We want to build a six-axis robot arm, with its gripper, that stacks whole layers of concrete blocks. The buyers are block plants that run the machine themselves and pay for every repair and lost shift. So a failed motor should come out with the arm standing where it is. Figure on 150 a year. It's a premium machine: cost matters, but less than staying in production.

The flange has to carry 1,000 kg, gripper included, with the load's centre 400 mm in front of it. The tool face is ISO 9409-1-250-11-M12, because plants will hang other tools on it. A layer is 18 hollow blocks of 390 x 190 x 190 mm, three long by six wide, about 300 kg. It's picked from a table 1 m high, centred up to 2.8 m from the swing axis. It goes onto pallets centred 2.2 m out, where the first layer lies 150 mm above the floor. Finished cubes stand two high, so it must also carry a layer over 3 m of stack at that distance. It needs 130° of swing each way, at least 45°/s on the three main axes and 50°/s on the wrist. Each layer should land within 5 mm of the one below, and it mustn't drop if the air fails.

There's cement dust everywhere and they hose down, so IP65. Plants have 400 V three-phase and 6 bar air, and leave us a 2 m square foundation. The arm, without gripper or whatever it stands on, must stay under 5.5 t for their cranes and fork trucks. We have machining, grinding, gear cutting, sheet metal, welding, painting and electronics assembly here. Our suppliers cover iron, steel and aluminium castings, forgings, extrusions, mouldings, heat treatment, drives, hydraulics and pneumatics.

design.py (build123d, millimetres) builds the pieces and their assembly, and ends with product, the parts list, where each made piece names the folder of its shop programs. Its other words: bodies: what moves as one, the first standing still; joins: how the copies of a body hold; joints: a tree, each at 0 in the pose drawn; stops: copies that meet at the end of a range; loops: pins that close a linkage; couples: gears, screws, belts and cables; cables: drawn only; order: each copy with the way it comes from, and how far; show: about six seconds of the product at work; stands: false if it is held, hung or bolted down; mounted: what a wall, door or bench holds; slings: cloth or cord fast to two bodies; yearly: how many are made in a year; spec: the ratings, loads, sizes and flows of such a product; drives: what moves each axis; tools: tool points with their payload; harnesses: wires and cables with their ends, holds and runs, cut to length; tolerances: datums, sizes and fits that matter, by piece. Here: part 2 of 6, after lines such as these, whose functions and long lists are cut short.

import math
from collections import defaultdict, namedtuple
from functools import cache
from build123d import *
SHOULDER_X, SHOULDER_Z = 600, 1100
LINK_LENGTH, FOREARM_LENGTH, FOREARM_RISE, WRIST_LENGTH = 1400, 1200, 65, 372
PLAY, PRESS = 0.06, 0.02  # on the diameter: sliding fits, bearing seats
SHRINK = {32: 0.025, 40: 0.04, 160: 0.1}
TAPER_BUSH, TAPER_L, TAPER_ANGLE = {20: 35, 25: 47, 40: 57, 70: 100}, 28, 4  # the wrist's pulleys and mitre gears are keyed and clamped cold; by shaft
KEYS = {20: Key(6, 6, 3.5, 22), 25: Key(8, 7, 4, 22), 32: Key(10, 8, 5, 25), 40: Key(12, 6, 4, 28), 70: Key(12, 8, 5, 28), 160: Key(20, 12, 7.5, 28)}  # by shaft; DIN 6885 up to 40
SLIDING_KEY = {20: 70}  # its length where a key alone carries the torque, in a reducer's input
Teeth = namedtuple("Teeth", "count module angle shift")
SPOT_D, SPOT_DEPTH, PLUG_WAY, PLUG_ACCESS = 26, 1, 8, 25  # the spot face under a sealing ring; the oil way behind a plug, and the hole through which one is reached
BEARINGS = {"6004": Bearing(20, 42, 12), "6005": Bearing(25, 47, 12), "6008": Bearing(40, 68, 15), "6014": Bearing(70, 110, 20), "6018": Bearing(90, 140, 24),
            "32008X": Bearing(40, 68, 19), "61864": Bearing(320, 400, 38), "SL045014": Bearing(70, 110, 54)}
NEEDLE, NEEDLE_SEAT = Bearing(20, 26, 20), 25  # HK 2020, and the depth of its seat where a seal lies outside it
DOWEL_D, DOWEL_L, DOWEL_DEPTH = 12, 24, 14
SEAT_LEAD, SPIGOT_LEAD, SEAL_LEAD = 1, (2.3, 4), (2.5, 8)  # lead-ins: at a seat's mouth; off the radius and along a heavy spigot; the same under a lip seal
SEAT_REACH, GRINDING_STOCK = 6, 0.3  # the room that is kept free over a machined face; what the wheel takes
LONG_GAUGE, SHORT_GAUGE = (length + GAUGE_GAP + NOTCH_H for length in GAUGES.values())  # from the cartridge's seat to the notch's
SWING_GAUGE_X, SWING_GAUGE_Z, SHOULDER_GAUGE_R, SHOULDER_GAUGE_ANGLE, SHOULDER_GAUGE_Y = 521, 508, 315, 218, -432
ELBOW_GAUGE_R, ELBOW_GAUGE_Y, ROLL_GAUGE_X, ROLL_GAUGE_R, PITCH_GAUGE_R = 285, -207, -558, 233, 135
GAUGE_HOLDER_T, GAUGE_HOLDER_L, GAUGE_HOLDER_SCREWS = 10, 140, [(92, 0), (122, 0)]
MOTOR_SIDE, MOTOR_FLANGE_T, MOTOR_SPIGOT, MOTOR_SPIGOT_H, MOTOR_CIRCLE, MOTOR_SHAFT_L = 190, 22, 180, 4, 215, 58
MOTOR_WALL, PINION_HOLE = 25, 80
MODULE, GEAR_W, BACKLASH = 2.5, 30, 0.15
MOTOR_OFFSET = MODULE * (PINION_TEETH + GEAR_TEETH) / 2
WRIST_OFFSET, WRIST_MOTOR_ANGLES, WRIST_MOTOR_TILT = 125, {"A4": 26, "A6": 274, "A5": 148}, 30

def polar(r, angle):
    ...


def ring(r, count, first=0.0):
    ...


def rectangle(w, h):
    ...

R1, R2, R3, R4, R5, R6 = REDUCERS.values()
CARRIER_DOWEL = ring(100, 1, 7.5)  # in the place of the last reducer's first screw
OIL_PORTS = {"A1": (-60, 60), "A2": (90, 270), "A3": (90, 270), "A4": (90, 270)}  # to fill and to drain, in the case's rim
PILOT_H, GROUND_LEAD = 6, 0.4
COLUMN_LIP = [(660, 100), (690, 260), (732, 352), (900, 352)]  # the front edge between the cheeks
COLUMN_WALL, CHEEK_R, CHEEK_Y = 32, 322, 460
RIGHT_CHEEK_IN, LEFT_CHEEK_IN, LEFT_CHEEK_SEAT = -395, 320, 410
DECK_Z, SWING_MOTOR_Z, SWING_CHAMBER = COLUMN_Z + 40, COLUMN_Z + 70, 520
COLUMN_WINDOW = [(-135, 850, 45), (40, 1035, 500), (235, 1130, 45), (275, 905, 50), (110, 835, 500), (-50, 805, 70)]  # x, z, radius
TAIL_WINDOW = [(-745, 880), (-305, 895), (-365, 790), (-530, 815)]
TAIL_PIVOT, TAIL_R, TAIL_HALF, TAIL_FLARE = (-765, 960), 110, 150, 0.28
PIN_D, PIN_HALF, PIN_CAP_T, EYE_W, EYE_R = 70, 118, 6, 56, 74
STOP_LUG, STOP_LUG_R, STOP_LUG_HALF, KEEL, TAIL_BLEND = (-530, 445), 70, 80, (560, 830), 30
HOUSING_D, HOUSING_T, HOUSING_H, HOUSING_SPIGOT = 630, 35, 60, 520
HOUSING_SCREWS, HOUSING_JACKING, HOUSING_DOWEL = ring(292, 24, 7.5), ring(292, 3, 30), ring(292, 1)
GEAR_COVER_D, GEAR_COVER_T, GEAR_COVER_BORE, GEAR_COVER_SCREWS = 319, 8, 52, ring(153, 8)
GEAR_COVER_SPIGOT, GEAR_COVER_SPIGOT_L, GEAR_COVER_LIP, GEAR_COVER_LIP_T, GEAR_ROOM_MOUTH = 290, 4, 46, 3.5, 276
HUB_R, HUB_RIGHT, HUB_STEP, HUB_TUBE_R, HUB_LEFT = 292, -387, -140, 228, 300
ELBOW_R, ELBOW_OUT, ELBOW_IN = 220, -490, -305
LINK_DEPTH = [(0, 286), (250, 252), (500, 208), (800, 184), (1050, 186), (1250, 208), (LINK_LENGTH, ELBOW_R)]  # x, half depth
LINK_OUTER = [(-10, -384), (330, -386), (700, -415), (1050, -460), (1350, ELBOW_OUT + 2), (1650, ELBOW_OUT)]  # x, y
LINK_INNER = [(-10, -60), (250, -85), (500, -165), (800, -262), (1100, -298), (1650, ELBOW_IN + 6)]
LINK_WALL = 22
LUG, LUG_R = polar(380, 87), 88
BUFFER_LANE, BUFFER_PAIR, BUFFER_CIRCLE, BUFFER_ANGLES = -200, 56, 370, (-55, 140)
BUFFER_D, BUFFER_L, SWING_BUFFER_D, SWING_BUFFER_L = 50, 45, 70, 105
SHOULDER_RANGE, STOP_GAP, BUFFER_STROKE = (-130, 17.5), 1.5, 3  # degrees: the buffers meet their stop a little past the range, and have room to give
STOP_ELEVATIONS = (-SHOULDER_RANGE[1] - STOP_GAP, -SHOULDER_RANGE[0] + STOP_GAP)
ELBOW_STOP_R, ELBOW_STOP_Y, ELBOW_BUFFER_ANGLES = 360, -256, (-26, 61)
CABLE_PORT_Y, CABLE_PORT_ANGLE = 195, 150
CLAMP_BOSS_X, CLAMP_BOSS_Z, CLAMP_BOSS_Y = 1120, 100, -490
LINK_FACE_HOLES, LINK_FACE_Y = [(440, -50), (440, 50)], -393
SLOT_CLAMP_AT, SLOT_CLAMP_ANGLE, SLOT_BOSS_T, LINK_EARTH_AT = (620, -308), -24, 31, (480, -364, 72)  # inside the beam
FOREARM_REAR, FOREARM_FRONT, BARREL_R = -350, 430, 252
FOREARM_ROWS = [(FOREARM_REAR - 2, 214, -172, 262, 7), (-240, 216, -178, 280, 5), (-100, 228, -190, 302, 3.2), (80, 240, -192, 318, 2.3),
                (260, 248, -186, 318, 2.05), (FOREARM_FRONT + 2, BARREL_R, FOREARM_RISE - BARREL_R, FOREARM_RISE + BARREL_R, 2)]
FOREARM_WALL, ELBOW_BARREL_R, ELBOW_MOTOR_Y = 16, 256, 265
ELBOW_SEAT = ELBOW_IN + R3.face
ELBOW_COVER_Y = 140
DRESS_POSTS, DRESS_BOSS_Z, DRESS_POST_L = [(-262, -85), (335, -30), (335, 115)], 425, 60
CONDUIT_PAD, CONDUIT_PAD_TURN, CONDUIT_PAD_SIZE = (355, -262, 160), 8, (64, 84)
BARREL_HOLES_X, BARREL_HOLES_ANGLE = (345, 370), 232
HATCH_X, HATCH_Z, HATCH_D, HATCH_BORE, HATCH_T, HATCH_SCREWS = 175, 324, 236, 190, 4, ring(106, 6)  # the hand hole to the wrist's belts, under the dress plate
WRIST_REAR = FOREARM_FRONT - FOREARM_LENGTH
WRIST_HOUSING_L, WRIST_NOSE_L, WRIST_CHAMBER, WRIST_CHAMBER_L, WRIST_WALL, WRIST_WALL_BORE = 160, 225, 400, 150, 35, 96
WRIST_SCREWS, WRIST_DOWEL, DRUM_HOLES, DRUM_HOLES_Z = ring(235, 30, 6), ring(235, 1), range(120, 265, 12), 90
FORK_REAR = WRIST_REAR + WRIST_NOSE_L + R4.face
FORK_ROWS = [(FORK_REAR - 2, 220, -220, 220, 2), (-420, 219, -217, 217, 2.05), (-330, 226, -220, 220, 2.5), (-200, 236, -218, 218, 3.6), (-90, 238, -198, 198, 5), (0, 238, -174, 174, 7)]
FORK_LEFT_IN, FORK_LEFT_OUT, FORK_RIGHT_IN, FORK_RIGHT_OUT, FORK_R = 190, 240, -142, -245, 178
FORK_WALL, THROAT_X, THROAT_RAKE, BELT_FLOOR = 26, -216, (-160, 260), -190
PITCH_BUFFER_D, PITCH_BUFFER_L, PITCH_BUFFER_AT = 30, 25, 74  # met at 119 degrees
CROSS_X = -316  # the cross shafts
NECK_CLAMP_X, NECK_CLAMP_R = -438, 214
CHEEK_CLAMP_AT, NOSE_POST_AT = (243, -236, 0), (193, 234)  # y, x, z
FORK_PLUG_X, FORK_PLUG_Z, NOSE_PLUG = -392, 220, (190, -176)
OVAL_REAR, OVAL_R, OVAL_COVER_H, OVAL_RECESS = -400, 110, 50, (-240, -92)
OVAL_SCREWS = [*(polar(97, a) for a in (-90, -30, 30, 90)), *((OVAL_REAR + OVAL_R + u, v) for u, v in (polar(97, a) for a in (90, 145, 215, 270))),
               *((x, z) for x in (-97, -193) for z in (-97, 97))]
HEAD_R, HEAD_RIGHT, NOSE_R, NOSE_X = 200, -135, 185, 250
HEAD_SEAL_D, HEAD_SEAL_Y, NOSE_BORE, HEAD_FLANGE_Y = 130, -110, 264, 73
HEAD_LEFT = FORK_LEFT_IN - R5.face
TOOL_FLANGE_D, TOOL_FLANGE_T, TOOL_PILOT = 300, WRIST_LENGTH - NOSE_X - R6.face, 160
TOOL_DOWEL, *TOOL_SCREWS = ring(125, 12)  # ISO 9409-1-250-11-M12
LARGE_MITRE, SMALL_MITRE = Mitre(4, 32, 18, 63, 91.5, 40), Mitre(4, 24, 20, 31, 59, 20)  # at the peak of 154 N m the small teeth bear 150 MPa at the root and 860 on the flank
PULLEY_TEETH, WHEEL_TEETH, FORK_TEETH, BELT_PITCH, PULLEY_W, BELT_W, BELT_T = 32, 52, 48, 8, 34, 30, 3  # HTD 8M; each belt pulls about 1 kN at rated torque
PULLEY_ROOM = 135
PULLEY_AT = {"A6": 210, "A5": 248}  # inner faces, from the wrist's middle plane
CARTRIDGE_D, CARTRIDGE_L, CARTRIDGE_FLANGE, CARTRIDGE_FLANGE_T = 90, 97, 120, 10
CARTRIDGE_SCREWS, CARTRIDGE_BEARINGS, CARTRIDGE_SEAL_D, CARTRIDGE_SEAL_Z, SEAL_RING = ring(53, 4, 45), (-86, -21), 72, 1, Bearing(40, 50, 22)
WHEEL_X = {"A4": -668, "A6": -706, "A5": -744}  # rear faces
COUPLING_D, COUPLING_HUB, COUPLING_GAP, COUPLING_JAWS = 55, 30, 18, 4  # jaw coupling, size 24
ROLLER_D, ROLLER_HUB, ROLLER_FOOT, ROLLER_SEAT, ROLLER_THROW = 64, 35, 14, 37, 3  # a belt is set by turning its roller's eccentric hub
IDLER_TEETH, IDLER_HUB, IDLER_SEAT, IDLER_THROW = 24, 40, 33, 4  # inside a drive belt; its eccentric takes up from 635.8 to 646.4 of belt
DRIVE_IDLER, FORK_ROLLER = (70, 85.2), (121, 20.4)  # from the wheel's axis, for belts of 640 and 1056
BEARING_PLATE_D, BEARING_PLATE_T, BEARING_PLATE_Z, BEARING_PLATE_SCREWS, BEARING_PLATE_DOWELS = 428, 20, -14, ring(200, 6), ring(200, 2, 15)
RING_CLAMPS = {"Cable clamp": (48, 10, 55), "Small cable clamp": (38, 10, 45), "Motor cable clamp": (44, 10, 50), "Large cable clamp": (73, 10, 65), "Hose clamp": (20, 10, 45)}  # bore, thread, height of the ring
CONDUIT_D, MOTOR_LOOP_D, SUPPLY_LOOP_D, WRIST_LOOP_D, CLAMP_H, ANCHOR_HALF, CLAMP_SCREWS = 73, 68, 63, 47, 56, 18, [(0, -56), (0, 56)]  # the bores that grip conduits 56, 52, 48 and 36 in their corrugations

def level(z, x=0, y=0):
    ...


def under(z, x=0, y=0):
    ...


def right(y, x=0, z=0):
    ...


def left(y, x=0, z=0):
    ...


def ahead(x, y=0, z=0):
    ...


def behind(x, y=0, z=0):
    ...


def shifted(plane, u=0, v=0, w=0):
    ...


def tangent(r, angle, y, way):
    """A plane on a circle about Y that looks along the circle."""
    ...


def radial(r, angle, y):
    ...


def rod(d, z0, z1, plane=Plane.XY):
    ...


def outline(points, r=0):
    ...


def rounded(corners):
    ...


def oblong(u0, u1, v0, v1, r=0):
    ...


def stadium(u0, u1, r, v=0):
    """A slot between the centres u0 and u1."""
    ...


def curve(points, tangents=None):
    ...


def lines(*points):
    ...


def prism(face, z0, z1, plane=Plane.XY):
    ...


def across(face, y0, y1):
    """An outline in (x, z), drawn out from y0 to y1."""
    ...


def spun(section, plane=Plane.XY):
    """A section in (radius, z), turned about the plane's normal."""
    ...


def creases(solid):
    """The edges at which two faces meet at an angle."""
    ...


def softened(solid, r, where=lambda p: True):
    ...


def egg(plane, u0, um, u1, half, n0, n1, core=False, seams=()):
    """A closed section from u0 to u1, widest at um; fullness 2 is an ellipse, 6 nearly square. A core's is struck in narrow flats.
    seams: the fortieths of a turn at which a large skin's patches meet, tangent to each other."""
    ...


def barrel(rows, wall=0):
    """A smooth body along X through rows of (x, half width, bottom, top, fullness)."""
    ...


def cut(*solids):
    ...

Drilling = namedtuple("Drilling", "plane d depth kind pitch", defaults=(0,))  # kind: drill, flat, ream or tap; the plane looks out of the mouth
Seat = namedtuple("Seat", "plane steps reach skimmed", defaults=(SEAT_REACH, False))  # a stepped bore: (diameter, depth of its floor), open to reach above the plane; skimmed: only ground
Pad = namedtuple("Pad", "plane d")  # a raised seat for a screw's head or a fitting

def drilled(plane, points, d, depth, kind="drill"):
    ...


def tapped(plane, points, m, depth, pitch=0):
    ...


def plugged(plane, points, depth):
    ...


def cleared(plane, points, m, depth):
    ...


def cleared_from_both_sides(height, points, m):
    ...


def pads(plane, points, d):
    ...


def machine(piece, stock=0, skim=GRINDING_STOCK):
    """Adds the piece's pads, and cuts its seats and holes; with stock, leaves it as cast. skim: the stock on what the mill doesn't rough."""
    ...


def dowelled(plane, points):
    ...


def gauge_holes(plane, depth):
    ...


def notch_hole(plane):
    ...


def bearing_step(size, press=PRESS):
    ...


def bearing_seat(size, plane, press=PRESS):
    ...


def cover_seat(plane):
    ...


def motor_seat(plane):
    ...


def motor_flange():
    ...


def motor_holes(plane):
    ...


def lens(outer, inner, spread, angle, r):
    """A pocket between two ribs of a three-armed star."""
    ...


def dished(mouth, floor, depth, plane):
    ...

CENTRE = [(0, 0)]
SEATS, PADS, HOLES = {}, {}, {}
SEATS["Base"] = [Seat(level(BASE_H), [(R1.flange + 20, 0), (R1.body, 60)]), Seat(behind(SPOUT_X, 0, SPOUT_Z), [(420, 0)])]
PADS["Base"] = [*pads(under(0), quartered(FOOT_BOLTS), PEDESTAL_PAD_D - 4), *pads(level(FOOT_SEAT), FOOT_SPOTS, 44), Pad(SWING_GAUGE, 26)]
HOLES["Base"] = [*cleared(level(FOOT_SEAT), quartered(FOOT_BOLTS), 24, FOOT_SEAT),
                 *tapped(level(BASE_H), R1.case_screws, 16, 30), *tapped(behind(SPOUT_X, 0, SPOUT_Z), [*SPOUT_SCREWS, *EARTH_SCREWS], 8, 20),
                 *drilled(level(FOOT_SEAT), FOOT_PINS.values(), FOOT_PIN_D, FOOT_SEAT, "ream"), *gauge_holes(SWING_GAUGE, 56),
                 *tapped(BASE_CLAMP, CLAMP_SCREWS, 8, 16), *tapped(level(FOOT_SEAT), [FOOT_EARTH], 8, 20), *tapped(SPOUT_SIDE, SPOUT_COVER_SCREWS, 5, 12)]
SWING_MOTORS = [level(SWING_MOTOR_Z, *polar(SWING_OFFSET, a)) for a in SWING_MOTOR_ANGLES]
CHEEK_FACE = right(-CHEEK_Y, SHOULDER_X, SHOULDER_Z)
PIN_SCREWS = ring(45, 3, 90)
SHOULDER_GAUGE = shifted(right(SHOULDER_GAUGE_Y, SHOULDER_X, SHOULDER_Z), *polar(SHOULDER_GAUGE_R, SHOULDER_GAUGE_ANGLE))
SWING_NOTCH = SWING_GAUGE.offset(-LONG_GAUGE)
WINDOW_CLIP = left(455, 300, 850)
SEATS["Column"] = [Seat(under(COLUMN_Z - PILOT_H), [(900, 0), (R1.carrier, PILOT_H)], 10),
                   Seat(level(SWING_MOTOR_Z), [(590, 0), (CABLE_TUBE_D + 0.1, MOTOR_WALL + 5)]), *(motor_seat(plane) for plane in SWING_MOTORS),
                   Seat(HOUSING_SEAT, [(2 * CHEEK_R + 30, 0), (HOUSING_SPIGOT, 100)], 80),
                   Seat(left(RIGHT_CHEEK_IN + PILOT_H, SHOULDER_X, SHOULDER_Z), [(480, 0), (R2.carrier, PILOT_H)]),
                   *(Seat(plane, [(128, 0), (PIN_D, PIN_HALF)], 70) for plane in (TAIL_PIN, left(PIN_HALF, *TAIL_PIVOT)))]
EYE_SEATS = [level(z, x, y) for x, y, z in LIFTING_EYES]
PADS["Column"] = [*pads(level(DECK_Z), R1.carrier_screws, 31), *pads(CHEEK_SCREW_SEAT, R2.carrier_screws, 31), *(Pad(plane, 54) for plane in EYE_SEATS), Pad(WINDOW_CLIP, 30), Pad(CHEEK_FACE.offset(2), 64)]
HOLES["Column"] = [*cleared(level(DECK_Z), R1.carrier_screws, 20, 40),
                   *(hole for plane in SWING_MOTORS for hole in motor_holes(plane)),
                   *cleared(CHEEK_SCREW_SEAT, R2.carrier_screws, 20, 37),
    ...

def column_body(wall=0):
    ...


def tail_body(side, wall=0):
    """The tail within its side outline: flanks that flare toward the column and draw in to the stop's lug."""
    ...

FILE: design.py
@cache
def column_skin():
    (px, pz), (lx, lz) = TAIL_PIVOT, STOP_LUG
    rim = lambda angle: tuple(Vector(SHOULDER_X, SHOULDER_Z) + Vector(*polar(CHEEK_R, angle)))[:2]
    tip = lambda angle: tuple(Vector(px, pz) + Vector(*polar(TAIL_R, angle)))[:2]
    side = Face(Wire([curve([(-450, 850), (-5, 1150), (220, 1283), rim(112)], [polar(1, 36), polar(1, 22)]), Edge.make_three_point_arc(rim(112), rim(20), rim(-42)),
                      *lines(rim(-42), (440, 440), (440, 380), (-450, 380), (-450, 850))]))
    rear, front = lx - STOP_LUG_R, lx + STOP_LUG_R
    tail = Face(Wire([curve([(60, 1168), (-130, 1128), (-320, 1094), (-520, 1075), tip(90)], [polar(1, 193), (-1, 0)]), Edge.make_three_point_arc(tip(90), tip(160), tip(232)),
                      curve([tip(232), (-665, 720), (rear, 540)], [polar(1, -38), (0, -1)]), *lines((rear, 540), (rear, lz)), Edge.make_three_point_arc((rear, lz), (lx, lz - STOP_LUG_R), (front, lz)),
                      *lines((front, lz), (front, 480)), Edge.make_tangent_arc((front, 480), (0, 1), (front + 40, 520)), *lines((front + 40, 520), (-250, 520), (60, 860), (60, 1168))]))
    tail_room = outline([(150, 1300), (-742, 1300), (-742, 1042), (-845, 1042), (-845, 925), (-625, 725), (-545, 580), (-200, 580), (150, 930)], 45)
    axis = left(0, SHOULDER_X, SHOULDER_Z)
    body = softened(column_body() & across(side, -600, 600), 16, lambda p: p.Z > 500) + softened(tail_body(tail), 18, lambda p: abs(p.Y) > 60 and p.X < -255)
    windows = Compound([rounded(COLUMN_WINDOW), outline(TAIL_WINDOW, 20)])
    on_window = lambda p: windows.distance_to((p.X, p.Z, 0)) < 0.1
    body = softened(body - [across(window, -600, 600) for window in windows.faces()], TAIL_BLEND, lambda p: p.Z > 500 and not on_window(p))
    with BuildPart() as column:
        add(body.chamfer(7, None, [edge for edge in creases(body) if on_window(edge @ 0.5)]) - (column_body(COLUMN_WALL) & rod(3000, DECK_Z - 2, 1450)))
        cut(tail_body(tail_room, COLUMN_WALL), prism(outline([*COLUMN_LIP, *((x, -y) for x, y in reversed(COLUMN_LIP))]), 600, 800))
        cut(across(outline([(rear + 30, lz - 35), (front - 30, lz - 35), (front - 30, 620), (rear + 30, 680)], 25), -42, 42))
        add(rod(2 * CHEEK_R - 8, -CHEEK_Y + 24, RIGHT_CHEEK_IN, axis) & column_body(6))
        backing = lambda r: Face(Wire.make_polygon([(6, 6), polar(48, 145), polar(40, 212)]).offset_2d(r))
        add(prism(backing(CHEEK_R - 4), LEFT_CHEEK_IN, CHEEK_Y - 24, axis) & column_body(6))
        cut(prism(backing(CHEEK_R - 42), LEFT_CHEEK_IN - 10, LEFT_CHEEK_SEAT - 52, axis))
        cut(across(outline([(SHOULDER_X, SHOULDER_Z), (200, 1480), (1000, 1480), (1000, 700), (760, 700)]), LEFT_CHEEK_SEAT + 2, 500))
        low, high = STOP_ELEVATIONS[0] - BUFFER_STROKE, STOP_ELEVATIONS[1] + BUFFER_STROKE
        sweep = [Vector(SHOULDER_X, SHOULDER_Z) + Vector(x, z).rotate(Axis.Z, angle) for angle, x, z in ((low, 120, -278), (low, 600, -200), (60, 900, 0), (high, 600, 200), (high, 120, 278))]
        cut(across(outline([(p.X, p.Y) for p in sweep]), RIGHT_CHEEK_IN + 2, -60))  # room for the link arm with its buffers squeezed, at both ends of its range
        add(rod(460, -420, RIGHT_CHEEK_IN + PILOT_H + 2, axis))
        cut(rod(R2.pilot, RIGHT_CHEEK_IN - 15, RIGHT_CHEEK_IN + 20, axis))
        add(rod(80, -32, 6, SHOULDER_GAUGE))
        cut(rod(64, 0, 40, SHOULDER_GAUGE))
        add([rod(44, -20, -1, WINDOW_CLIP), rod(32, -80, 0, SWING_NOTCH)])
        for way in (1, -1):
            add(spun([(0, EYE_W / 2 + 2), (62, EYE_W / 2 + 2), (66, 84), (76, 145), (0, 145)], (left if way > 0 else right)(0, px, pz)) & tail_body(tail, 6))
            cut(spun([(0, PIN_HALF + 8), (64, PIN_HALF + 8), (84, TAIL_HALF + 30), (0, TAIL_HALF + 30)], (left if way > 0 else right)(0, px, pz)))
        add([spun([(0, -50), (36, -50), (36, -20), (30, -2), (0, -2)], plane) for plane in EYE_SEATS[1:]])
        add(Solid.make_loft([egg(EYE_SEATS[0].offset(z), -reach, 0, reach, half, 2, 2) for z, reach, half in ((-52, 80, 30), (-28, 44, 29.5), (-14, 32, 29), (-2, 29, 28.5))]))
        fore, aft = (angle + elevation for angle, elevation in zip(BUFFER_ANGLES, STOP_ELEVATIONS))
        stop = [Vector(SHOULDER_X, SHOULDER_Z) + Vector(*polar(r, a)) for r, a in ((338, aft), (338, fore), (402, fore), (418, aft))]
        add(across(outline([(p.X, p.Y) for p in stop]), BUFFER_LANE - BUFFER_PAIR, BUFFER_LANE + BUFFER_PAIR))  # the shoulder's stop
        add(rod(568, DECK_Z - 10, SWING_MOTOR_Z + 2))
        cut(rod(SWING_CHAMBER, 400, SWING_MOTOR_Z - MOTOR_WALL), *(rod(PINION_HOLE, -40, 10, plane) for plane in SWING_MOTORS))
        for angle in (90, 210, 330):
            cut(dished(lens(244, 54, 53, angle, 10), lens(228, 70, 50, angle, 6), 16, CHEEK_FACE.offset(3)))
            cut(dished(lens(214, 92, 50, angle, 14), lens(204, 102, 49, angle, 12), 21, CHEEK_FACE.offset(-9)))
    return column.part


@cache
def make_column(stock=0):
    """A hollow fork on a round neck, with a windowed tail for the counterbalance."""
    with BuildPart() as column:
        add(column_skin())
        machine("Column", stock, skim=stock)
    return column.part


# Link arm
SHOULDER_SEAT = right(RIGHT_CHEEK_IN + R2.face)
ELBOW_SCREW_SEAT = right(ELBOW_IN - 55, LINK_LENGTH)
LINK_PIN = right(-PIN_HALF, *LUG)
LINK_STOPS = [tangent(BUFFER_CIRCLE, angle, BUFFER_LANE, way).offset(-BUFFER_L) for angle, way in zip(BUFFER_ANGLES, (-1, 1))]
LINK_BUFFERS = [shifted(plane, 0, way * BUFFER_PAIR / 2) for plane in LINK_STOPS for way in (1, -1)]
SHOULDER_NOTCH = right(SHOULDER_GAUGE_Y + LONG_GAUGE, *polar(SHOULDER_GAUGE_R, SHOULDER_GAUGE_ANGLE - 90))
ELBOW_NOTCH = left(ELBOW_GAUGE_Y - LONG_GAUGE, LINK_LENGTH - ELBOW_GAUGE_R)
SLOT_CLAMP = Plane(SLOT_CLAMP_AT, polar(1, SLOT_CLAMP_ANGLE), polar(1, SLOT_CLAMP_ANGLE - 90)).offset(-RING_CLAMPS["Large cable clamp"][2])
LINK_EARTH = Plane(LINK_EARTH_AT, (1, 0, 0), (0, 1, 0))
CLAMP_SEAT = right(CLAMP_BOSS_Y, CLAMP_BOSS_X)
CLAMP_BOSSES = [(0, -CLAMP_BOSS_Z), (0, CLAMP_BOSS_Z)]
CABLE_PORT = radial(HUB_TUBE_R + 8, CABLE_PORT_ANGLE, CABLE_PORT_Y)
PORT_SCREWS = [(0, -58), (0, 58)]
HUB_CLAMP = radial(HUB_TUBE_R, 55, 0)
SEATS["Link arm"] = [Seat(SHOULDER_SEAT, [(R2.flange + 8, 0), (R2.body, 60)], 80), Seat(left(HUB_LEFT), [(480, 0), bearing_step("61864")]),
                     Seat(left(ELBOW_IN + PILOT_H, LINK_LENGTH), [(420, 0), (R3.carrier, PILOT_H)], 8),
                     Seat(LINK_PIN, [(128, 0), (PIN_D, 2 * PIN_HALF + 4)]), Seat(CABLE_PORT, [(170, 0)])]
PADS["Link arm"] = [*pads(ELBOW_SCREW_SEAT, R3.carrier_screws, 25), *pads(CLAMP_SEAT, CLAMP_BOSSES, 44), Pad(LINK_EARTH, 24)]
HOLES["Link arm"] = [*tapped(SHOULDER_SEAT, R2.case_screws, 16, 34), *cleared(ELBOW_SCREW_SEAT, R3.carrier_screws, 16, 55),
                     *tapped(LINK_PIN, PIN_SCREWS, 8, 16),
                     *(hole for plane in LINK_BUFFERS for hole in tapped(plane, CENTRE, 12, 26)),
                     *tapped(CLAMP_SEAT, CLAMP_BOSSES, 10, 20), *tapped(CABLE_PORT, PORT_SCREWS, 8, 16),
                     *tapped(HUB_CLAMP, CENTRE, 10, LINK_WALL + 4), *tapped(-SLOT_CLAMP.offset(-SLOT_BOSS_T), CENTRE, 10, SLOT_BOSS_T + 4), *tapped(LINK_EARTH, CENTRE, 8, 18),
                     *notch_hole(SHOULDER_NOTCH), *notch_hole(ELBOW_NOTCH), *tapped(right(LINK_FACE_Y), LINK_FACE_HOLES, 8, 12),
                     *(Drilling(radial(HUB_R, angle, SHOULDER_SEAT.origin.Y - R2.flange_t / 2), PLUG_ACCESS, HUB_R - R2.flange / 2, "drill") for angle in OIL_PORTS["A2"])]


def link_beam(wall=0):
    """The waisted beam, which cranks out to the right of the forearm."""
    top = [(x, z - wall) for x, z in LINK_DEPTH]
    low = [(x, -z) for x, z in top]
    side = Face(Wire([curve(top, [polar(1, -4), (1, 0)]), Edge.make_three_point_arc(top[-1], (LINK_LENGTH + ELBOW_R - wall, 0), low[-1]),
                      curve(low, [polar(1, 4), (1, 0)]), *lines(low[0], top[0])]))
    outer, inner = [(x, y + wall) for x, y in LINK_OUTER], [(x, y - wall) for x, y in LINK_INNER]
    plan = Face(Wire([curve(outer), *lines(outer[-1], inner[-1]), curve(inner), *lines(inner[0], outer[0])]))
    return softened(across(side, -600, 100) & prism(plan, -400, 400), 34 - wall, lambda p: p.X > 1)


@cache
def link_skin():
    axis, (lx, lz) = left(0), LUG
    ear = Face(Wire([*lines((lx + 78, lz + 40), (190, 110), (-170, 130), (lx - 80, lz + 36)), Edge.make_three_point_arc((lx - 80, lz + 36), (lx, lz + LUG_R), (lx + 78, lz + 40))]))
    with BuildPart() as link:
        add(link_beam())
        add(spun([(0, HUB_RIGHT), (HUB_R, HUB_RIGHT), (HUB_R, HUB_STEP), (HUB_TUBE_R, -75), (HUB_TUBE_R, HUB_LEFT + 2), (0, HUB_LEFT + 2)], axis))
        for y0, y1 in ((-PIN_HALF + 2, -EYE_W / 2 - 29), (EYE_W / 2 + 29, PIN_HALF - 2)):
            add(softened(across(ear, y0, y1), 12, lambda p: p.Z > 200 and abs(abs(p.Y) - 86) > 10))
        add([rod(124, EYE_W / 2 + 2, PIN_HALF + way * 2, side(0, lx, lz)) for side, way in ((right, 1), (left, 0))])
        add([softened(prism(outline([(-90, -110), (32, -40), (32, 0), (-90, 0)]), -BUFFER_PAIR - 3, BUFFER_PAIR + 3, Plane(plane.origin, plane.x_dir, -plane.y_dir)), 6) for plane in LINK_STOPS])
        add(prism(stadium(-40, 0, 16), -30, 0, Plane(SHOULDER_NOTCH.location * Rot(0, 0, SHOULDER_GAUGE_ANGLE - 90))))
        add(softened(across(oblong(LINK_LENGTH - ELBOW_STOP_R - 45, LINK_LENGTH - ELBOW_STOP_R + 45, -36, 36), -310, ELBOW_STOP_Y + 22), 8))  # the elbow's stop
        add([rod(400, -20, PILOT_H + 2, left(ELBOW_IN, LINK_LENGTH)), spun([(0, -36), (22, -36), (13, 0), (0, 0)], ELBOW_NOTCH)])
        add([spun([(0, -40), (40, -40), (25, -2), (0, -2)], shifted(CLAMP_SEAT, u, v)) for u, v in CLAMP_BOSSES])
        add(prism(oblong(-52, 52, -74, 74, 40), -30, 2, CABLE_PORT))
        room = link_beam(LINK_WALL) & prism(oblong(120, 1290, -600, 100), -400, 400)
        cut(room.cut(rod(2 * HUB_R, -400, -262, axis), rod(2 * ELBOW_R - 10, -520, -260, left(0, LINK_LENGTH))))
        cut(spun([(0, -268), (268, -268), (268, HUB_STEP - 10), (206, -85), (206, 235), (185, 250), (185, 320), (0, 320)], axis), rod(R2.body - 20, -400, -260, axis))
        cut(across(stadium(760, 1010, 56), -520, -385), rod(130, -215, -60, left(0, 480, 40)), rod(80, -60, 10, CABLE_PORT))
        for angle in (0, 120, 240):
            cut(dished(lens(202, 42, 53, angle, 22), lens(192, 48, 52, angle, 20), 136, right(ELBOW_OUT - 4, LINK_LENGTH)))
        cut(rod(50, -150, 20, left(ELBOW_IN, LINK_LENGTH)))
        add([spun([(0, -18), (22, -18), (15, 0), (0, 0)], SLOT_CLAMP), rod(34, -16, -3, LINK_EARTH)])
    return link.part


@cache
def make_link_arm(stock=0):
    with BuildPart() as link:
        add(link_skin())
        machine("Link arm", stock, skim=stock)
    return link.part


# Forearm
ELBOW_MOTORS = [left(ELBOW_MOTOR_Y, x) for x in (MOTOR_OFFSET, -MOTOR_OFFSET)]
BARREL_FACE = ahead(FOREARM_FRONT, 0, FOREARM_RISE)
WRIST_SHAFTS = {axis: polar(WRIST_OFFSET, angle) for axis, angle in WRIST_MOTOR_ANGLES.items()}
WRIST_MOTORS = {axis: Plane(behind(FOREARM_REAR, y, FOREARM_RISE + z).location * Rot(0, 0, WRIST_MOTOR_TILT)) for axis, (y, z) in WRIST_SHAFTS.items()}
ELBOW_BUFFERS = [tangent(ELBOW_STOP_R, angle, ELBOW_STOP_Y, way).offset(-BUFFER_L) for angle, way in zip(ELBOW_BUFFER_ANGLES, (-1, 1))]
CONDUIT_SEAT = Plane(right(CONDUIT_PAD[1], CONDUIT_PAD[0], CONDUIT_PAD[2]).location * Rot(0, 0, CONDUIT_PAD_TURN))
CONDUIT_PAD_SCREWS = rectangle(36, 52)
ELBOW_GAUGE, FOREARM_PLUG = left(ELBOW_GAUGE_Y, 0, -ELBOW_GAUGE_R), left(205, 0, -170)
BARREL_HOLES = [Plane(BARREL_FACE.location * Rot(0, 0, BARREL_HOLES_ANGLE) * ahead(BARREL_R + 1, 0, x - FOREARM_FRONT).location) for x in BARREL_HOLES_X]
ELBOW_PLUGS = [(0, -80), (0, 80)]  # between the motors
FOREARM_POST, HATCH = level(335, 20, 60), level(HATCH_Z, HATCH_X)
SEATS["Forearm"] = [Seat(right(ELBOW_SEAT), [(2 * ELBOW_BARREL_R + 10, 0), (R3.body, 50)], 30), *(motor_seat(plane) for plane in (*ELBOW_MOTORS, *WRIST_MOTORS.values())),
                    Seat(left(ELBOW_MOTOR_Y), [(520, 0)]), Seat(behind(FOREARM_REAR, 0, FOREARM_RISE), [(700, 0)]),
                    bearing_seat("6008", right(ELBOW_MOTOR_Y - MOTOR_WALL))._replace(skimmed=True), cover_seat(right(ELBOW_COVER_Y))._replace(skimmed=True),
                    Seat(BARREL_FACE, [(540, 0), (WRIST_CHAMBER + 30, 44)]), Seat(CONDUIT_SEAT, [(130, 0)]), Seat(HATCH, [(HATCH_D + 12, 0)], skimmed=True)]
PADS["Forearm"] = [*pads(level(DRESS_BOSS_Z), DRESS_POSTS, 34), Pad(FOREARM_POST, 34), Pad(FOREARM_PLUG, 30), Pad(ELBOW_GAUGE, 26)]
HOLES["Forearm"] = [*tapped(right(ELBOW_SEAT), R3.case_screws, 16, 28), *(hole for plane in (*ELBOW_MOTORS, *WRIST_MOTORS.values()) for hole in motor_holes(plane)),
                    *tapped(BARREL_FACE, WRIST_SCREWS, 12, 24), *dowelled(BARREL_FACE, WRIST_DOWEL), *(hole for plane in BARREL_HOLES for hole in tapped(plane, CENTRE, 8, 8)),
                    *(hole for plane in ELBOW_BUFFERS for hole in tapped(plane, CENTRE, 12, 26)),
                    *tapped(level(DRESS_BOSS_Z), DRESS_POSTS, 10, 16), *tapped(FOREARM_POST, CENTRE, 10, 16),
                    *tapped(CONDUIT_SEAT, CONDUIT_PAD_SCREWS, 8, 16), *gauge_holes(ELBOW_GAUGE, 34), *plugged(FOREARM_PLUG, CENTRE, 16), *drilled(FOREARM_PLUG, CENTRE, 12, 70),
                    *tapped(right(ELBOW_COVER_Y), GEAR_COVER_SCREWS, 5, 10), *plugged(left(ELBOW_MOTOR_Y), ELBOW_PLUGS, 24), *tapped(HATCH, HATCH_SCREWS, 6, 12)]


@cache
def forearm_skin():
    axis = left(0)
    drum = lambda r, y0, y1: spun(Face(Wire([*lines((r - 170, y1), (0, y1), (0, y0), (r, y0), (r, y1 - 170)), Edge.make_tangent_arc((r, y1 - 170), (0, 1), (r - 170, y1))])), axis)
    body = softened(barrel(FOREARM_ROWS) + drum(ELBOW_BARREL_R, ELBOW_SEAT - 2, 215), 24, lambda p: FOREARM_REAR < p.X < FOREARM_FRONT and p.Y > ELBOW_SEAT)
    with BuildPart() as arm:
        add(softened(body + across(oblong(-222, 222, -112, 112, 36), 60, ELBOW_MOTOR_Y + 2), 18, lambda p: FOREARM_REAR < p.X < FOREARM_FRONT and 0 < p.Y < ELBOW_MOTOR_Y))
        add([prism(motor_flange(), -MOTOR_WALL, 2, plane) for plane in WRIST_MOTORS.values()])
        add([spun([(0, -170), (25, -170), (19, -2), (0, -2)], level(DRESS_BOSS_Z, x, y)) for x, y in DRESS_POSTS])
        add([spun([(0, -40), (28, -40), (20, -2), (0, -2)], FOREARM_POST), rod(HATCH_D, -60, 2, HATCH)])
        add([softened(prism(oblong(-32, 32, *sorted((-30 * plane.y_dir.Y, 190 * plane.y_dir.Y)), 28), -70, 0, plane), 6) for plane in ELBOW_BUFFERS])
        add(prism(outline(rectangle(*CONDUIT_PAD_SIZE), 14), -70, 2, CONDUIT_SEAT))
        add([rod(60, -50, -2, FOREARM_PLUG), prism(outline([(-50, -50), (50, -50), (14, 20), (-14, 20)], 12), -31, -2, ELBOW_GAUGE)])
        gear_wall = rod(GEAR_COVER_D + 15, ELBOW_COVER_Y - 2, 300, axis) - rod(GEAR_ROOM_MOUTH, 0, 310, axis)  # round the elbow's oil room
        room = barrel(FOREARM_ROWS, FOREARM_WALL) & prism(oblong(FOREARM_REAR + MOTOR_WALL, FOREARM_FRONT - 36, ELBOW_SEAT + 42, 300), -400, 400)
        cut(room + drum(ELBOW_BARREL_R - FOREARM_WALL, ELBOW_SEAT + 44, 180) - gear_wall, rod(R3.body - 20, -260, -190, axis))
        cut(across(oblong(-152, 152, -90, 90, 80), 190, ELBOW_MOTOR_Y - MOTOR_WALL))
        cut(*(across(oblong(-204, 204, -94, 94, 22), 100, ELBOW_MOTOR_Y - MOTOR_WALL) - rod(GEAR_COVER_D + 15, 0, 300, axis)).solids())  # beside the oil room
        cut(*(rod(PINION_HOLE, -40, 10, plane) for plane in (*ELBOW_MOTORS, *WRIST_MOTORS.values())))
        cut(rod(58, -17, 5, right(ELBOW_MOTOR_Y - MOTOR_WALL)), rod(HATCH_BORE, -70, 10, HATCH))
    return arm.part


@cache
def make_forearm(stock=0, skim=GRINDING_STOCK):
    with BuildPart() as arm:
        add(forearm_skin())
        machine("Forearm", stock, skim)
    return arm.part


# Wrist fork and head
CARTRIDGE_SEATS = [right(BELT_FLOOR, x) for x in (CROSS_X, 0)]
ROLLER_SEATS = {axis: right(ROLLER_FOOT - PULLEY_AT["A6"], x + way * FORK_ROLLER[0] + ROLLER_THROW, way * FORK_ROLLER[1]) for axis, x, way in (("A6", CROSS_X, 1), ("A5", 0, -1))}
FORK_PLUGS = [level(FORK_PLUG_Z, FORK_PLUG_X), under(-FORK_PLUG_Z, FORK_PLUG_X)]  # to fill and to drain the mitre gears' room
ROLL_GAUGE, PITCH_GAUGE = right(-ROLL_GAUGE_R, ROLL_GAUGE_X), right(HEAD_RIGHT - SHORT_GAUGE, 0, PITCH_GAUGE_R)
GAUGE_HOLDER = ROLL_GAUGE.offset(-GAUGE_HOLDER_T)
NECK_CLAMP, CHEEK_CLAMP = level(NECK_CLAMP_R, NECK_CLAMP_X), left(*CHEEK_CLAMP_AT)
THROAT_WAY = Vector(THROAT_RAKE).normalized()
PITCH_BUFFERS = [Plane((THROAT_X + THROAT_WAY.X * PITCH_BUFFER_AT, 0, way * THROAT_WAY.Y * PITCH_BUFFER_AT), (0, 1, 0), (THROAT_WAY.Y, 0, -way * THROAT_WAY.X)) for way in (1, -1)]
PADS["Wrist fork"] = [*(Pad(plane, ROLLER_HUB + 8) for plane in ROLLER_SEATS.values()), *(Pad(plane, 30) for plane in FORK_PLUGS),
                      *pads(GAUGE_HOLDER, GAUGE_HOLDER_SCREWS, 26), Pad(PITCH_GAUGE, 26)]
SEATS["Wrist fork"] = [Seat(behind(FORK_REAR), [(480, 0), (R4.body, R4.depth + 2)]), Seat(left(FORK_LEFT_OUT), [(2 * FORK_R + 10, 0), (R5.pilot, 60)]),
                       Seat(right(FORK_LEFT_IN), [(2 * FORK_R + 10, 0)]), Seat(right(FORK_RIGHT_OUT), [(10 - 2 * OVAL_REAR, 0)]),
                       *(Seat(plane, [(CARTRIDGE_FLANGE + 4, 0), (CARTRIDGE_D, depth)]) for plane, depth in zip(CARTRIDGE_SEATS, (95, 55)))]

HOLES["Wrist fork"] = [*tapped(behind(FORK_REAR), R4.case_screws, 10, 22), *cleared(left(FORK_LEFT_OUT), R5.carrier_screws, 10, 50),
                       *tapped(right(FORK_RIGHT_OUT), OVAL_SCREWS, 8, 16), *(hole for plane in CARTRIDGE_SEATS for hole in tapped(plane, CARTRIDGE_SCREWS, 6, 12)),
                       *(hole for plane in ROLLER_SEATS.values() for hole in tapped(plane, CENTRE, 12, 20)), *(hole for plane in PITCH_BUFFERS for hole in tapped(plane, CENTRE, 8, 12)),
                       *(hole for plane in FORK_PLUGS for hole in plugged(plane, CENTRE, 34)), *tapped(GAUGE_HOLDER, GAUGE_HOLDER_SCREWS, 8, 13), *gauge_holes(PITCH_GAUGE, 26),
                       *tapped(NECK_CLAMP, CLAMP_SCREWS, 8, 16), *tapped(CHEEK_CLAMP, CENTRE, 10, 16)]


def oval(inset=0):
    return stadium(OVAL_REAR + OVAL_R, 0, OVAL_R - inset)


@cache
def make_wrist_fork(stock=0):
    """A round neck that parts into a broad cheek for the pitch reducer and a slim one for the belts."""
    top_x, top_z = THROAT_X + THROAT_RAKE[0], THROAT_RAKE[1]
    throat = outline([(THROAT_X, 0), (top_x, top_z), (200, top_z), (200, -top_z), (top_x, -top_z)])
    throat = throat.fillet_2d(30, [throat.vertices().sort_by_distance((THROAT_X, 0, 0))[0]])
    room = outline([(FORK_REAR + 30, -top_z), (top_x - 32, -top_z), (THROAT_X - 32, 0), (top_x - 32, top_z), (FORK_REAR + 30, top_z)], 20)
    with BuildPart() as fork:
        add(softened(barrel(FORK_ROWS) - softened(across(throat, -300, FORK_LEFT_IN + 3), 24, lambda p: p.Y > 150 and p.X < -200), 10, lambda p: FORK_REAR < p.X < -1))
        add(rod(2 * FORK_R, FORK_LEFT_IN - 2, FORK_LEFT_OUT + 2, left(0)))
        add(softened(across(oval(), FORK_RIGHT_OUT - 2, FORK_RIGHT_IN), 16, lambda p: p.Y > -150))
        add(prism(outline([(-40, -45), (40, -45), (14, 20), (-14, 20)], 12), -23, -1, PITCH_GAUGE))
        add([spun([(0, -24), (18, -24), (13, 0), (0, 0)], plane) for plane in (CHEEK_CLAMP, *(shifted(NECK_CLAMP, u, v) for u, v in CLAMP_SCREWS))])
        cut(prism(oblong(-24, 24, -80, 80, 12), 0, 20, NECK_CLAMP))
        cut(across(stadium(CROSS_X + 14, 0, 79), -260, BELT_FLOOR - 2), rod(PULLEY_ROOM, 2, 70, CARTRIDGE_SEATS[0]))
        cut((barrel(FORK_ROWS, FORK_WALL) & across(room, BELT_FLOOR + FORK_WALL, 300)) - rod(CARTRIDGE_D + 50, -200, -99, left(0, CROSS_X)))
        cut(across(stadium(FORK_REAR, CROSS_X, 72), -99, 75))
        machine("Wrist fork", stock)
    return fork.part


HEAD_PLUGS = [*(radial(HEAD_R + 1, angle, -20) for angle in (75, 105)), right(NOSE_PLUG[1], NOSE_PLUG[0])]
PITCH_NOTCH, NOSE_POST = PITCH_GAUGE.offset(-SHORT_GAUGE), left(*NOSE_POST_AT)
PADS["Wrist head"] = [Pad(PITCH_NOTCH, 24)]
SEATS["Wrist head"] = [Seat(left(HEAD_LEFT), [(R5.flange + 8, 0), (R5.body, R5.depth + 2)], 100), Seat(ahead(NOSE_X), [(400, 0), (R6.body, R6.depth + 2)]),
                       Seat(right(HEAD_RIGHT), [(174, 0), bearing_step("6018"), (HEAD_SEAL_D, 46)]), *(Seat(plane, [(30, 0)], skimmed=True) for plane in HEAD_PLUGS)]
HOLES["Wrist head"] = [*tapped(left(HEAD_LEFT), R5.case_screws, 10, 22), *tapped(ahead(NOSE_X), R6.case_screws, 10, 22),
                       *(hole for plane in HEAD_PLUGS for hole in plugged(plane, CENTRE, 28)), *drilled(HEAD_PLUGS[-1], CENTRE, 12, 84), *notch_hole(PITCH_NOTCH), *tapped(NOSE_POST, CENTRE, 10, 16)]


@cache
def make_wrist_head(stock=0):
    """A barrel on the pitch axis with a flared nose for the last reducer."""
    flare = [(128, 90), (146, 160), (NOSE_R - 4, 212)]
    drum = softened(rod(2 * HEAD_R, HEAD_RIGHT + 1, HEAD_LEFT + 2, left(0)), 70, lambda p: p.Y < 0)
    nose = spun(Face(Wire([curve(flare), *lines(flare[-1], (NOSE_R, 220), (NOSE_R, NOSE_X + 2), (0, NOSE_X + 2), (0, 90), flare[0])])), Plane.YZ)
    with BuildPart() as head:
        add(softened(drum + nose, 20, lambda p: p.X < 208 and p.Y < 100))
        add([rod(170, -8, 2, right(HEAD_RIGHT)), *(rod(26, -24, 2, plane) for plane in HEAD_PLUGS), rod(24, -20, 0, NOSE_POST)])
        cut(softened(rod(2 * HEAD_R - 44, -104, 62, left(0)), 50) - rod(160, -110, -97, left(0)), rod(R5.body - 40, 0, 120, left(0)), rod(118, -150, 0, left(0)))
        nose_core = spun([(0, 0), (95, 0), (95, 90), (114, 165), (NOSE_BORE / 2, 200), (NOSE_BORE / 2, NOSE_X + 10), (0, NOSE_X + 10)], Plane.YZ)
        cut(nose_core - rod(2 * HEAD_R + 60, HEAD_FLANGE_Y, 300, left(0)))  # it spares the flange that takes the pitch reducer's screws
        machine("Wrist head", stock)
    return head.part


# Housings and covers
SHOULDER_MOTORS = [level(HOUSING_H, x) for x in (MOTOR_OFFSET, -MOTOR_OFFSET)]
TRUNNION_Z, TRUNNION_FLOAT = HUB_LEFT - LEFT_CHEEK_SEAT, 1
TRUNNION_END = under(TRUNNION_Z - BEARINGS["61864"].w)
HOUSING_PLUGS = [(x, -126) for x in (-36, 0, 36)]
SEATS["Shoulder motor housing"] = [*(motor_seat(plane) for plane in SHOULDER_MOTORS), bearing_seat("6008", under(HOUSING_T)), cover_seat(TRUNNION_END)]
HOLES["Shoulder motor housing"] = [*cleared(level(HOUSING_T), HOUSING_SCREWS, 16, HOUSING_T), *(hole for plane in SHOULDER_MOTORS for hole in motor_holes(plane)),
                                   *plugged(level(HOUSING_H), HOUSING_PLUGS, 24), *tapped(TRUNNION_END, GEAR_COVER_SCREWS, 5, 10),
                                   *tapped(level(HOUSING_T), HOUSING_JACKING, 12, HOUSING_T + 4), *dowelled(under(0), HOUSING_DOWEL)]
HOLES["Gear cover"] = cleared(level(GEAR_COVER_T), GEAR_COVER_SCREWS, 5, GEAR_COVER_T)


def spigot_section(d, root, end, stock):
    """From its root down to its end, with a lead-in."""
    r = d / 2 + stock
    return [(r, root - stock), (r, end + SPIGOT_LEAD[1]), (r - SPIGOT_LEAD[0], end)]


def motor_housing_faces(stock):
    """The machined stretches of its section: motor face, screw seat, spigot and trunnion."""
    big, shoulder = BEARINGS["61864"], TRUNNION_Z + TRUNNION_FLOAT
    end = TRUNNION_Z - big.w - stock
    return ([(0, HOUSING_H + stock), (236, HOUSING_H + stock)], [(262, HOUSING_T + stock), (HOUSING_D / 2, HOUSING_T + stock)],
            [(HOUSING_D / 2, -stock), *spigot_section(HOUSING_SPIGOT - 0.1, 0, -22, stock)], [(174, shoulder - stock), *spigot_section(big.bore - PLAY, shoulder, end, stock), (GEAR_ROOM_MOUTH / 2, end)])


@cache
def make_shoulder_motor_housing(stock=0):
    """Carries both shoulder motors, closes their gear chamber, and reaches into the link arm's second bearing, which floats on it."""
    top, rim, spigot, trunnion = motor_housing_faces(stock)
    with BuildPart() as housing:
        add(spun([*top, (236, HOUSING_H), (262, HOUSING_T + SEAT_REACH), *rim, *spigot, (238, -22), (232, 22), (190, 22), (174, TRUNNION_Z + TRUNNION_FLOAT), *trunnion,
                  (GEAR_ROOM_MOUTH / 2, TRUNNION_Z - 28), (148, TRUNNION_Z - 18), (148, HOUSING_T), (0, HOUSING_T)]))
        cut(rod(58, -17, 5, under(HOUSING_T)), *(rod(PINION_HOLE, -40, 10, plane) for plane in SHOULDER_MOTORS))
        machine("Shoulder motor housing", stock)
    return housing.part


@cache
def make_gear_cover():
    """Closes the oil room of the shoulder's or the elbow's spur gears. Its spigot centres the seal, which is pressed in from the oil's side against a lip."""
    end = -GEAR_COVER_SPIGOT_L
    with BuildPart() as cover:
        add([rod(GEAR_COVER_D, 0, GEAR_COVER_T), rod(GEAR_COVER_SPIGOT - PLAY, end, 0)])
        chamfer(cover.edges().group_by(Axis.Z)[0], GROUND_LEAD)
        cut(rod(GEAR_COVER_LIP, end, GEAR_COVER_T), rod(GEAR_COVER_BORE, end, GEAR_COVER_T - GEAR_COVER_LIP_T))
        cut(lead_cone(GEAR_COVER_BORE, end, -1, (-SEAT_LEAD, SEAT_LEAD)))
        machine("Gear cover")
    return cover.part


IDLER_SEATS = {axis: Plane(Rot(0, 0, angle) * under(WRIST_CHAMBER_L, DRIVE_IDLER[0] + IDLER_THROW, DRIVE_IDLER[1]).location) for axis, angle in WRIST_MOTOR_ANGLES.items()}
ROLL_NOTCH = behind(SHORT_GAUGE - ROLL_GAUGE_R, 0, ROLL_GAUGE_X - WRIST_REAR)
PADS["Wrist housing"] = [Pad(ROLL_NOTCH, 22)]
HOLES["Wrist housing"] = [*cleared_from_both_sides(WRIST_HOUSING_L, WRIST_SCREWS, 12), *cleared(level(WRIST_NOSE_L), R4.carrier_screws, 12, WRIST_NOSE_L - WRIST_CHAMBER_L),
                          *(hole for plane in IDLER_SEATS.values() for hole in tapped(plane, CENTRE, 12, 24)), *tapped(under(BEARING_PLATE_Z), BEARING_PLATE_SCREWS, 8, 14),
                          *drilled(under(BEARING_PLATE_Z), [(u, -v) for u, v in BEARING_PLATE_DOWELS], 8, 14, "ream"), *dowelled(under(0), WRIST_DOWEL), *notch_hole(ROLL_NOTCH),
                          *(Drilling(Plane(Rot(0, 0, angle) * ahead(BARREL_R, 0, DRUM_HOLES_Z).location), 8, 8, "drill") for angle in DRUM_HOLES)]
SEATS["Wrist housing"] = [Seat(level(WRIST_NOSE_L + PILOT_H), [(400, 0), (R4.carrier, PILOT_H)]), Seat(under(WRIST_CHAMBER_L), [(330, 0)], 8),
                          bearing_seat("6014", under(WRIST_CHAMBER_L)), *(bearing_seat("6005", under(WRIST_CHAMBER_L, u, v), press=0) for u, v in WRIST_SHAFTS.values())]


def wrist_housing_faces(stock):
    """The machined stretches of its section: spigot and screw seat."""
    end = BEARING_PLATE_Z - stock
    return [(BARREL_R, -stock), *spigot_section(WRIST_CHAMBER + 30 - 0.1, 0, end, stock), (186, end)], [(220, WRIST_HOUSING_L + stock), (BARREL_R, WRIST_HOUSING_L + stock)]


@cache
def make_wrist_housing(stock=0):
    """The drum between forearm and fork, with the three belt stages."""
    spigot, rim = wrist_housing_faces(stock)
    with BuildPart() as housing:
        add(spun([(WRIST_CHAMBER / 2, 36), (186, 22), *spigot[::-1], *rim[::-1], (220, WRIST_HOUSING_L + 14), (196, WRIST_HOUSING_L + 30),
                  (190, WRIST_NOSE_L + PILOT_H + 2), (126, WRIST_NOSE_L + PILOT_H + 2), (122, WRIST_CHAMBER_L + WRIST_WALL), (WRIST_WALL_BORE / 2, WRIST_CHAMBER_L + WRIST_WALL),
                  (WRIST_WALL_BORE / 2, WRIST_CHAMBER_L - 2), (185, WRIST_CHAMBER_L - 2), (WRIST_CHAMBER / 2, WRIST_CHAMBER_L - 14)]))
        cut(*(rod(40, -14, 5, under(WRIST_CHAMBER_L, u, v)) for u, v in WRIST_SHAFTS.values()))
        machine("Wrist housing", stock)
    return housing.part


PLATE_BEARINGS = [((0, 0), "6004"), *((at, "6005") for at in WRIST_SHAFTS.values())]
PLATE_WINDOWS = [*((*at, BEARINGS[size].d - 6) for at, size in PLATE_BEARINGS), *((*polar(120, angle + 52), 104) for angle in WRIST_MOTOR_ANGLES.values())]
HOLES["Bearing plate"] = [*cleared(level(BEARING_PLATE_T), BEARING_PLATE_SCREWS, 8, BEARING_PLATE_T), *drilled(level(BEARING_PLATE_T), BEARING_PLATE_DOWELS, 8, BEARING_PLATE_T + 2, "ream")]


@cache
def make_bearing_plate():
    """Carries the rear bearings of the belt stages, so that the wrist comes off as a unit."""
    with BuildPart() as plate:
        add(rod(BEARING_PLATE_D, 0, BEARING_PLATE_T))
        cut(*(rod(d, 0, BEARING_PLATE_T, level(0, x, y)) for x, y, d in PLATE_WINDOWS))
        cut(*(rod(BEARINGS[size].d, -BEARINGS[size].w, 0, level(BEARING_PLATE_T, *at)) for at, size in PLATE_BEARINGS))
        cut(*(Pos(*at) * lead_cone(BEARINGS[size].d, BEARING_PLATE_T, 1, (-SEAT_LEAD, SEAT_LEAD)) for at, size in PLATE_BEARINGS))
        machine("Bearing plate")
    return plate.part


PITCH_COVER_T, PITCH_SPIGOT_L = 25, FORK_LEFT_OUT - FORK_LEFT_IN + PILOT_H - 1
HOLES["Pitch cover"] = [*cleared(level(PITCH_COVER_T), R5.carrier_screws, 10, PITCH_COVER_T), *tapped(level(-9), ring(100, 2, 45), 8, 14)]  # and two for the puller


@cache
def make_pitch_cover(stock=0, face_stock=0):
    """A dished lid whose spigot centres the pitch reducer in the fork."""
    s, spigot, end = stock, (R5.pilot - PLAY) / 2 + stock, -PITCH_SPIGOT_L - stock
    with BuildPart() as cover:
        add(spun([(0, end), (spigot - GROUND_LEAD, end), (spigot, end + GROUND_LEAD), (spigot, -s), (FORK_R, -s), (FORK_R, PITCH_COVER_T - 4), (FORK_R - 6, PITCH_COVER_T + 2), (130, PITCH_COVER_T + 2),
                  (116, -8), (84, -12), (76, -34), (0, -38)]))
        split(bisect_by=level(PITCH_COVER_T + face_stock), keep=Keep.BOTTOM)
        machine("Pitch cover", stock)
    return cover.part


HOLES["Belt cover"] = [*drilled(level(OVAL_COVER_H), OVAL_SCREWS, 18, OVAL_COVER_H - 31, "flat"), *cleared(level(31), OVAL_SCREWS, 8, 31),
                       *drilled(level(OVAL_COVER_H), [OVAL_RECESS], 30, OVAL_COVER_H - 31, "flat")]


@cache
def make_belt_cover(stock=0):
    with BuildPart() as cover:
        add(prism(oval(), -stock, OVAL_COVER_H))
        fillet(cover.edges().group_by(Axis.Z)[-1], 21)
        room = softened(prism(oval(10), -10, OVAL_COVER_H - 8), 8, lambda p: p.Z > 30)
        cut(room - [rod(24, -10, OVAL_COVER_H, level(0, *at)) for at in OVAL_SCREWS] - rod(42, 23, OVAL_COVER_H, level(0, *OVAL_RECESS)))
        cut(rod(PULLEY_ROOM - 1, -10, OVAL_COVER_H - 10, level(0, CROSS_X)))
        machine("Belt cover", stock)
    return cover.part


JACKING = ring(50, 4, 45)  # for the puller
MARK_D = 3  # the mastering marks of A6, on the flange's rim and on the reducer's case
HOLES["Tool flange"] = [*drilled(level(TOOL_FLANGE_T), R6.carrier_screws, 20, 13, "flat"), *cleared(level(TOOL_FLANGE_T - 13), R6.carrier_screws, 12, 14),
                        *tapped(level(TOOL_FLANGE_T), TOOL_SCREWS, 12, 24), *drilled(level(TOOL_FLANGE_T), [TOOL_DOWEL], 12, 14, "ream"),
                        *drilled(level(TOOL_FLANGE_T), JACKING, 6.8, TOOL_FLANGE_T + 8), *drilled(level(TOOL_FLANGE_T), CARRIER_DOWEL, DOWEL_D, TOOL_FLANGE_T + 1, "ream"),
                        *drilled(ahead(TOOL_FLANGE_D / 2, 0, MARK_D), CENTRE, MARK_D, 1)]


@cache
def make_tool_flange():
    """ISO 9409-1-250-11-M12."""
    with BuildPart() as flange:
        add([rod(TOOL_FLANGE_D, 0, TOOL_FLANGE_T), rod(R6.pilot - PLAY, 1 - PILOT_H, 0)])
        cut(rod(TOOL_PILOT, TOOL_FLANGE_T - 8, TOOL_FLANGE_T))
        chamfer(flange.faces().sort_by(Axis.Z)[-1].inner_wires().edges(), GROUND_LEAD)
        machine("Tool flange")
    return flange.part


# Keys, gears and shafts. A key lies on the +X side of its shaft
def key_plane(d, z):
    return Plane((d / 2 - KEYS[d].sunk, 0, z), (0, 0, 1), (1, 0, 0))


def key_shape(d, z, length=0):
    key = KEYS[d]
    half = ((length or key.length) - key.w) / 2
    return prism(stadium(-half, half, key.w / 2), 0, key.h, key_plane(d, z))


def keyway_top(d):
    return d / 2 - KEYS[d].sunk + KEYS[d].h + 0.3


def keyed_bore(d, z0, z1, shrink=0):
    return rod(d - shrink, z0, z1) + prism(oblong(0, keyway_top(d), -KEYS[d].w / 2, KEYS[d].w / 2), z0, z1)


def taper(d, z0, z1, large_end, wedged=0):
    radius = lambda z: (TAPER_BUSH[d] + wedged) / 2 - (z - large_end) * math.tan(math.radians(TAPER_ANGLE))
    return spun([(0, z0), (radius(z0), z0), (radius(z1), z1), (0, z1)])


@cache
def make_taper_bush(d):
    with BuildPart() as bush:
        add(taper(d, 0, TAPER_L, 0, 2 * PRESS))
        cut(keyed_bore(d, 0, TAPER_L), prism(oblong(-TAPER_BUSH[d], 0, -0.8, 0.8), 0, TAPER_L))
    return bush.part


@cache
def make_key(d, length):
    with BuildPart() as key:
        with BuildSketch():
            SlotOverall(length, KEYS[d].w)
        extrude(amount=KEYS[d].h)
    return key.part


def involute_outline(size, root, tip, backlash):
    teeth, pitch, angle = size.count, size.module * size.count / 2, math.radians(size.angle)
    base, thicker = pitch * math.cos(angle), 2 * size.shift * size.module * math.tan(angle) - backlash
    unwound = lambda r: math.degrees(math.tan(math.acos(min(base / r, 1))) - math.acos(min(base / r, 1)))
    half = lambda r: 90 / teeth + math.degrees(thicker / 2 / pitch) + unwound(pitch) - unwound(r)
    start = max(base, root)
    radii = [start + (tip - start) * f for f in (0, 0.15, 0.4, 0.7, 1)]
    edges = []
    for k in range(teeth):
        a = k * 360 / teeth
        for way in (-1, 1):
            edges.append(curve([polar(r, a + way * half(r)) for r in radii]))
            if start > root:
                edges += lines(polar(root, a + way * half(root)), polar(start, a + way * half(root)))
        edges.append(Edge.make_three_point_arc(polar(tip, a - half(tip)), polar(tip, a), polar(tip, a + half(tip))))
        edges += lines(polar(root, a + half(root)), polar(root, a + 360 / teeth - half(root)))
    return Face(Wire(edges))


def hobbed_root(size):
    return size.module * (size.count / 2 + size.shift - 1.25)


@cache
def make_gear(teeth, bore):
    size = Teeth(teeth, MODULE, 20, 0)
    with BuildPart() as gear:
        extrude(involute_outline(size, hobbed_root(size), MODULE * (teeth / 2 + 1), BACKLASH), GEAR_W, (0, 0, 1))
        cut(keyed_bore(bore, 0, GEAR_W, SHRINK[bore]))
    return gear.part


@cache
def make_mitre_gear(size):
    """Its apex at the origin."""
    m, r = size.module, size.module * size.teeth / 2
    toe = 0.99 - size.face / (r * math.sqrt(2))
    flank = [(-1.5 * m, 0.98 * m), (-0.6 * m, 0.92 * m), (0, 0.74 * m), (0.5 * m, 0.53 * m), (m, 0.27 * m)]  # height over the pitch cone, half thickness
    heel = [Vector(r + h / math.sqrt(2), w, r - h / math.sqrt(2)) for h, w in flank + [(h, -w) for h, w in flank[::-1]]]
    tooth = Solid.make_loft([Wire.make_polygon([p * f for p in heel]) for f in (0.995, toe + 0.005)], True)
    root, hub = (r - 0.9 * m, r + 0.9 * m), 0.85 * size.bore
    dish = sum(root) * toe - size.front - (0 if size.front > root[1] * toe else 3.2 * m)
    rim = min(root[1] + 2 * m, size.back)
    with BuildPart() as gear:
        add(spun([(0, size.front), (dish, size.front), (root[0] * toe, root[1] * toe), root, (sum(root) - rim, rim), (hub, rim), (hub, size.back), (0, size.back)]))
        add([tooth.rotate(Axis.Z, k * 360 / size.teeth) for k in range(size.teeth)])
        cut(taper(size.bore, size.front, size.back, size.front))
    return gear.part


Shaft = namedtuple("Shaft", "d bore z0 z1 keyways splined", defaults=(False,))
LARGE_KEY, SMALL_KEY = ((gear.front + gear.back) / 2 for gear in (LARGE_MITRE, SMALL_MITRE))
LARGE_KEY_L = 25
GEAR_Z, INPUT_DEPTH = BEARINGS["6008"].w + 3, 100
DRIVE_SHAFT_X = FOREARM_REAR + MOTOR_SHAFT_L + COUPLING_GAP - FOREARM_LENGTH
SHOULDER_SHAFT_Y, ELBOW_SHAFT_Y = (y - MOTOR_WALL + BEARINGS["6008"].w for y in (LEFT_CHEEK_SEAT + HOUSING_H, ELBOW_MOTOR_Y))


def keyed(d, bore, z0, z1, *hubs, sliding=None):
    return Shaft(d, bore, z0, z1, [(z, LARGE_KEY_L if z == LARGE_KEY else KEYS[d].length) for z in hubs] + ([(sliding, SLIDING_KEY[d])] if sliding else []))


def input_shaft(to_reducer):
    return keyed(40, 0, 1, to_reducer + INPUT_DEPTH, GEAR_Z + GEAR_W / 2)._replace(splined=True)


SHAFTS = {
    "Shoulder input shaft": input_shaft(SHOULDER_SHAFT_Y - RIGHT_CHEEK_IN - R2.face - R2.depth),
    "Elbow input shaft": input_shaft(ELBOW_SHAFT_Y - ELBOW_SEAT - R3.depth),
    "Wrist drive shaft": keyed(25, 0, 0, WRIST_REAR + WRIST_CHAMBER_L + 12 - DRIVE_SHAFT_X, 15, *(x + PULLEY_W / 2 - DRIVE_SHAFT_X for x in WHEEL_X.values())),
    "Core shaft": keyed(20, 0, SMALL_MITRE.front, CROSS_X - WRIST_REAR - BEARING_PLATE_Z + 12, SMALL_KEY, CROSS_X - WHEEL_X["A5"] - PULLEY_W / 2),
    "Hollow shaft": keyed(40, 24, LARGE_MITRE.front, CROSS_X - WHEEL_X["A6"], LARGE_KEY, CROSS_X - WHEEL_X["A6"] - PULLEY_W / 2),
    "Cross shaft": keyed(20, 0, SMALL_MITRE.front, PULLEY_AT["A5"] + PULLEY_W, SMALL_KEY, PULLEY_AT["A5"] + PULLEY_W / 2),
    "Pitch shaft": keyed(20, 0, -HEAD_LEFT - 60, PULLEY_AT["A5"] + PULLEY_W, PULLEY_AT["A5"] + PULLEY_W / 2, sliding=-HEAD_LEFT - 15),
    "Pulley sleeve": keyed(40, 24, LARGE_MITRE.front, PULLEY_AT["A6"] + PULLEY_W, LARGE_KEY, PULLEY_AT["A6"] + PULLEY_W / 2),
}
for name, size in SHAFTS.items():
    HOLES[name] = [Drilling(plane, NEEDLE.d - 0.5, depth, "drill") for plane, depth in ((under(size.z0), NEEDLE.w), (level(size.z1), NEEDLE_SEAT)) if size.bore]
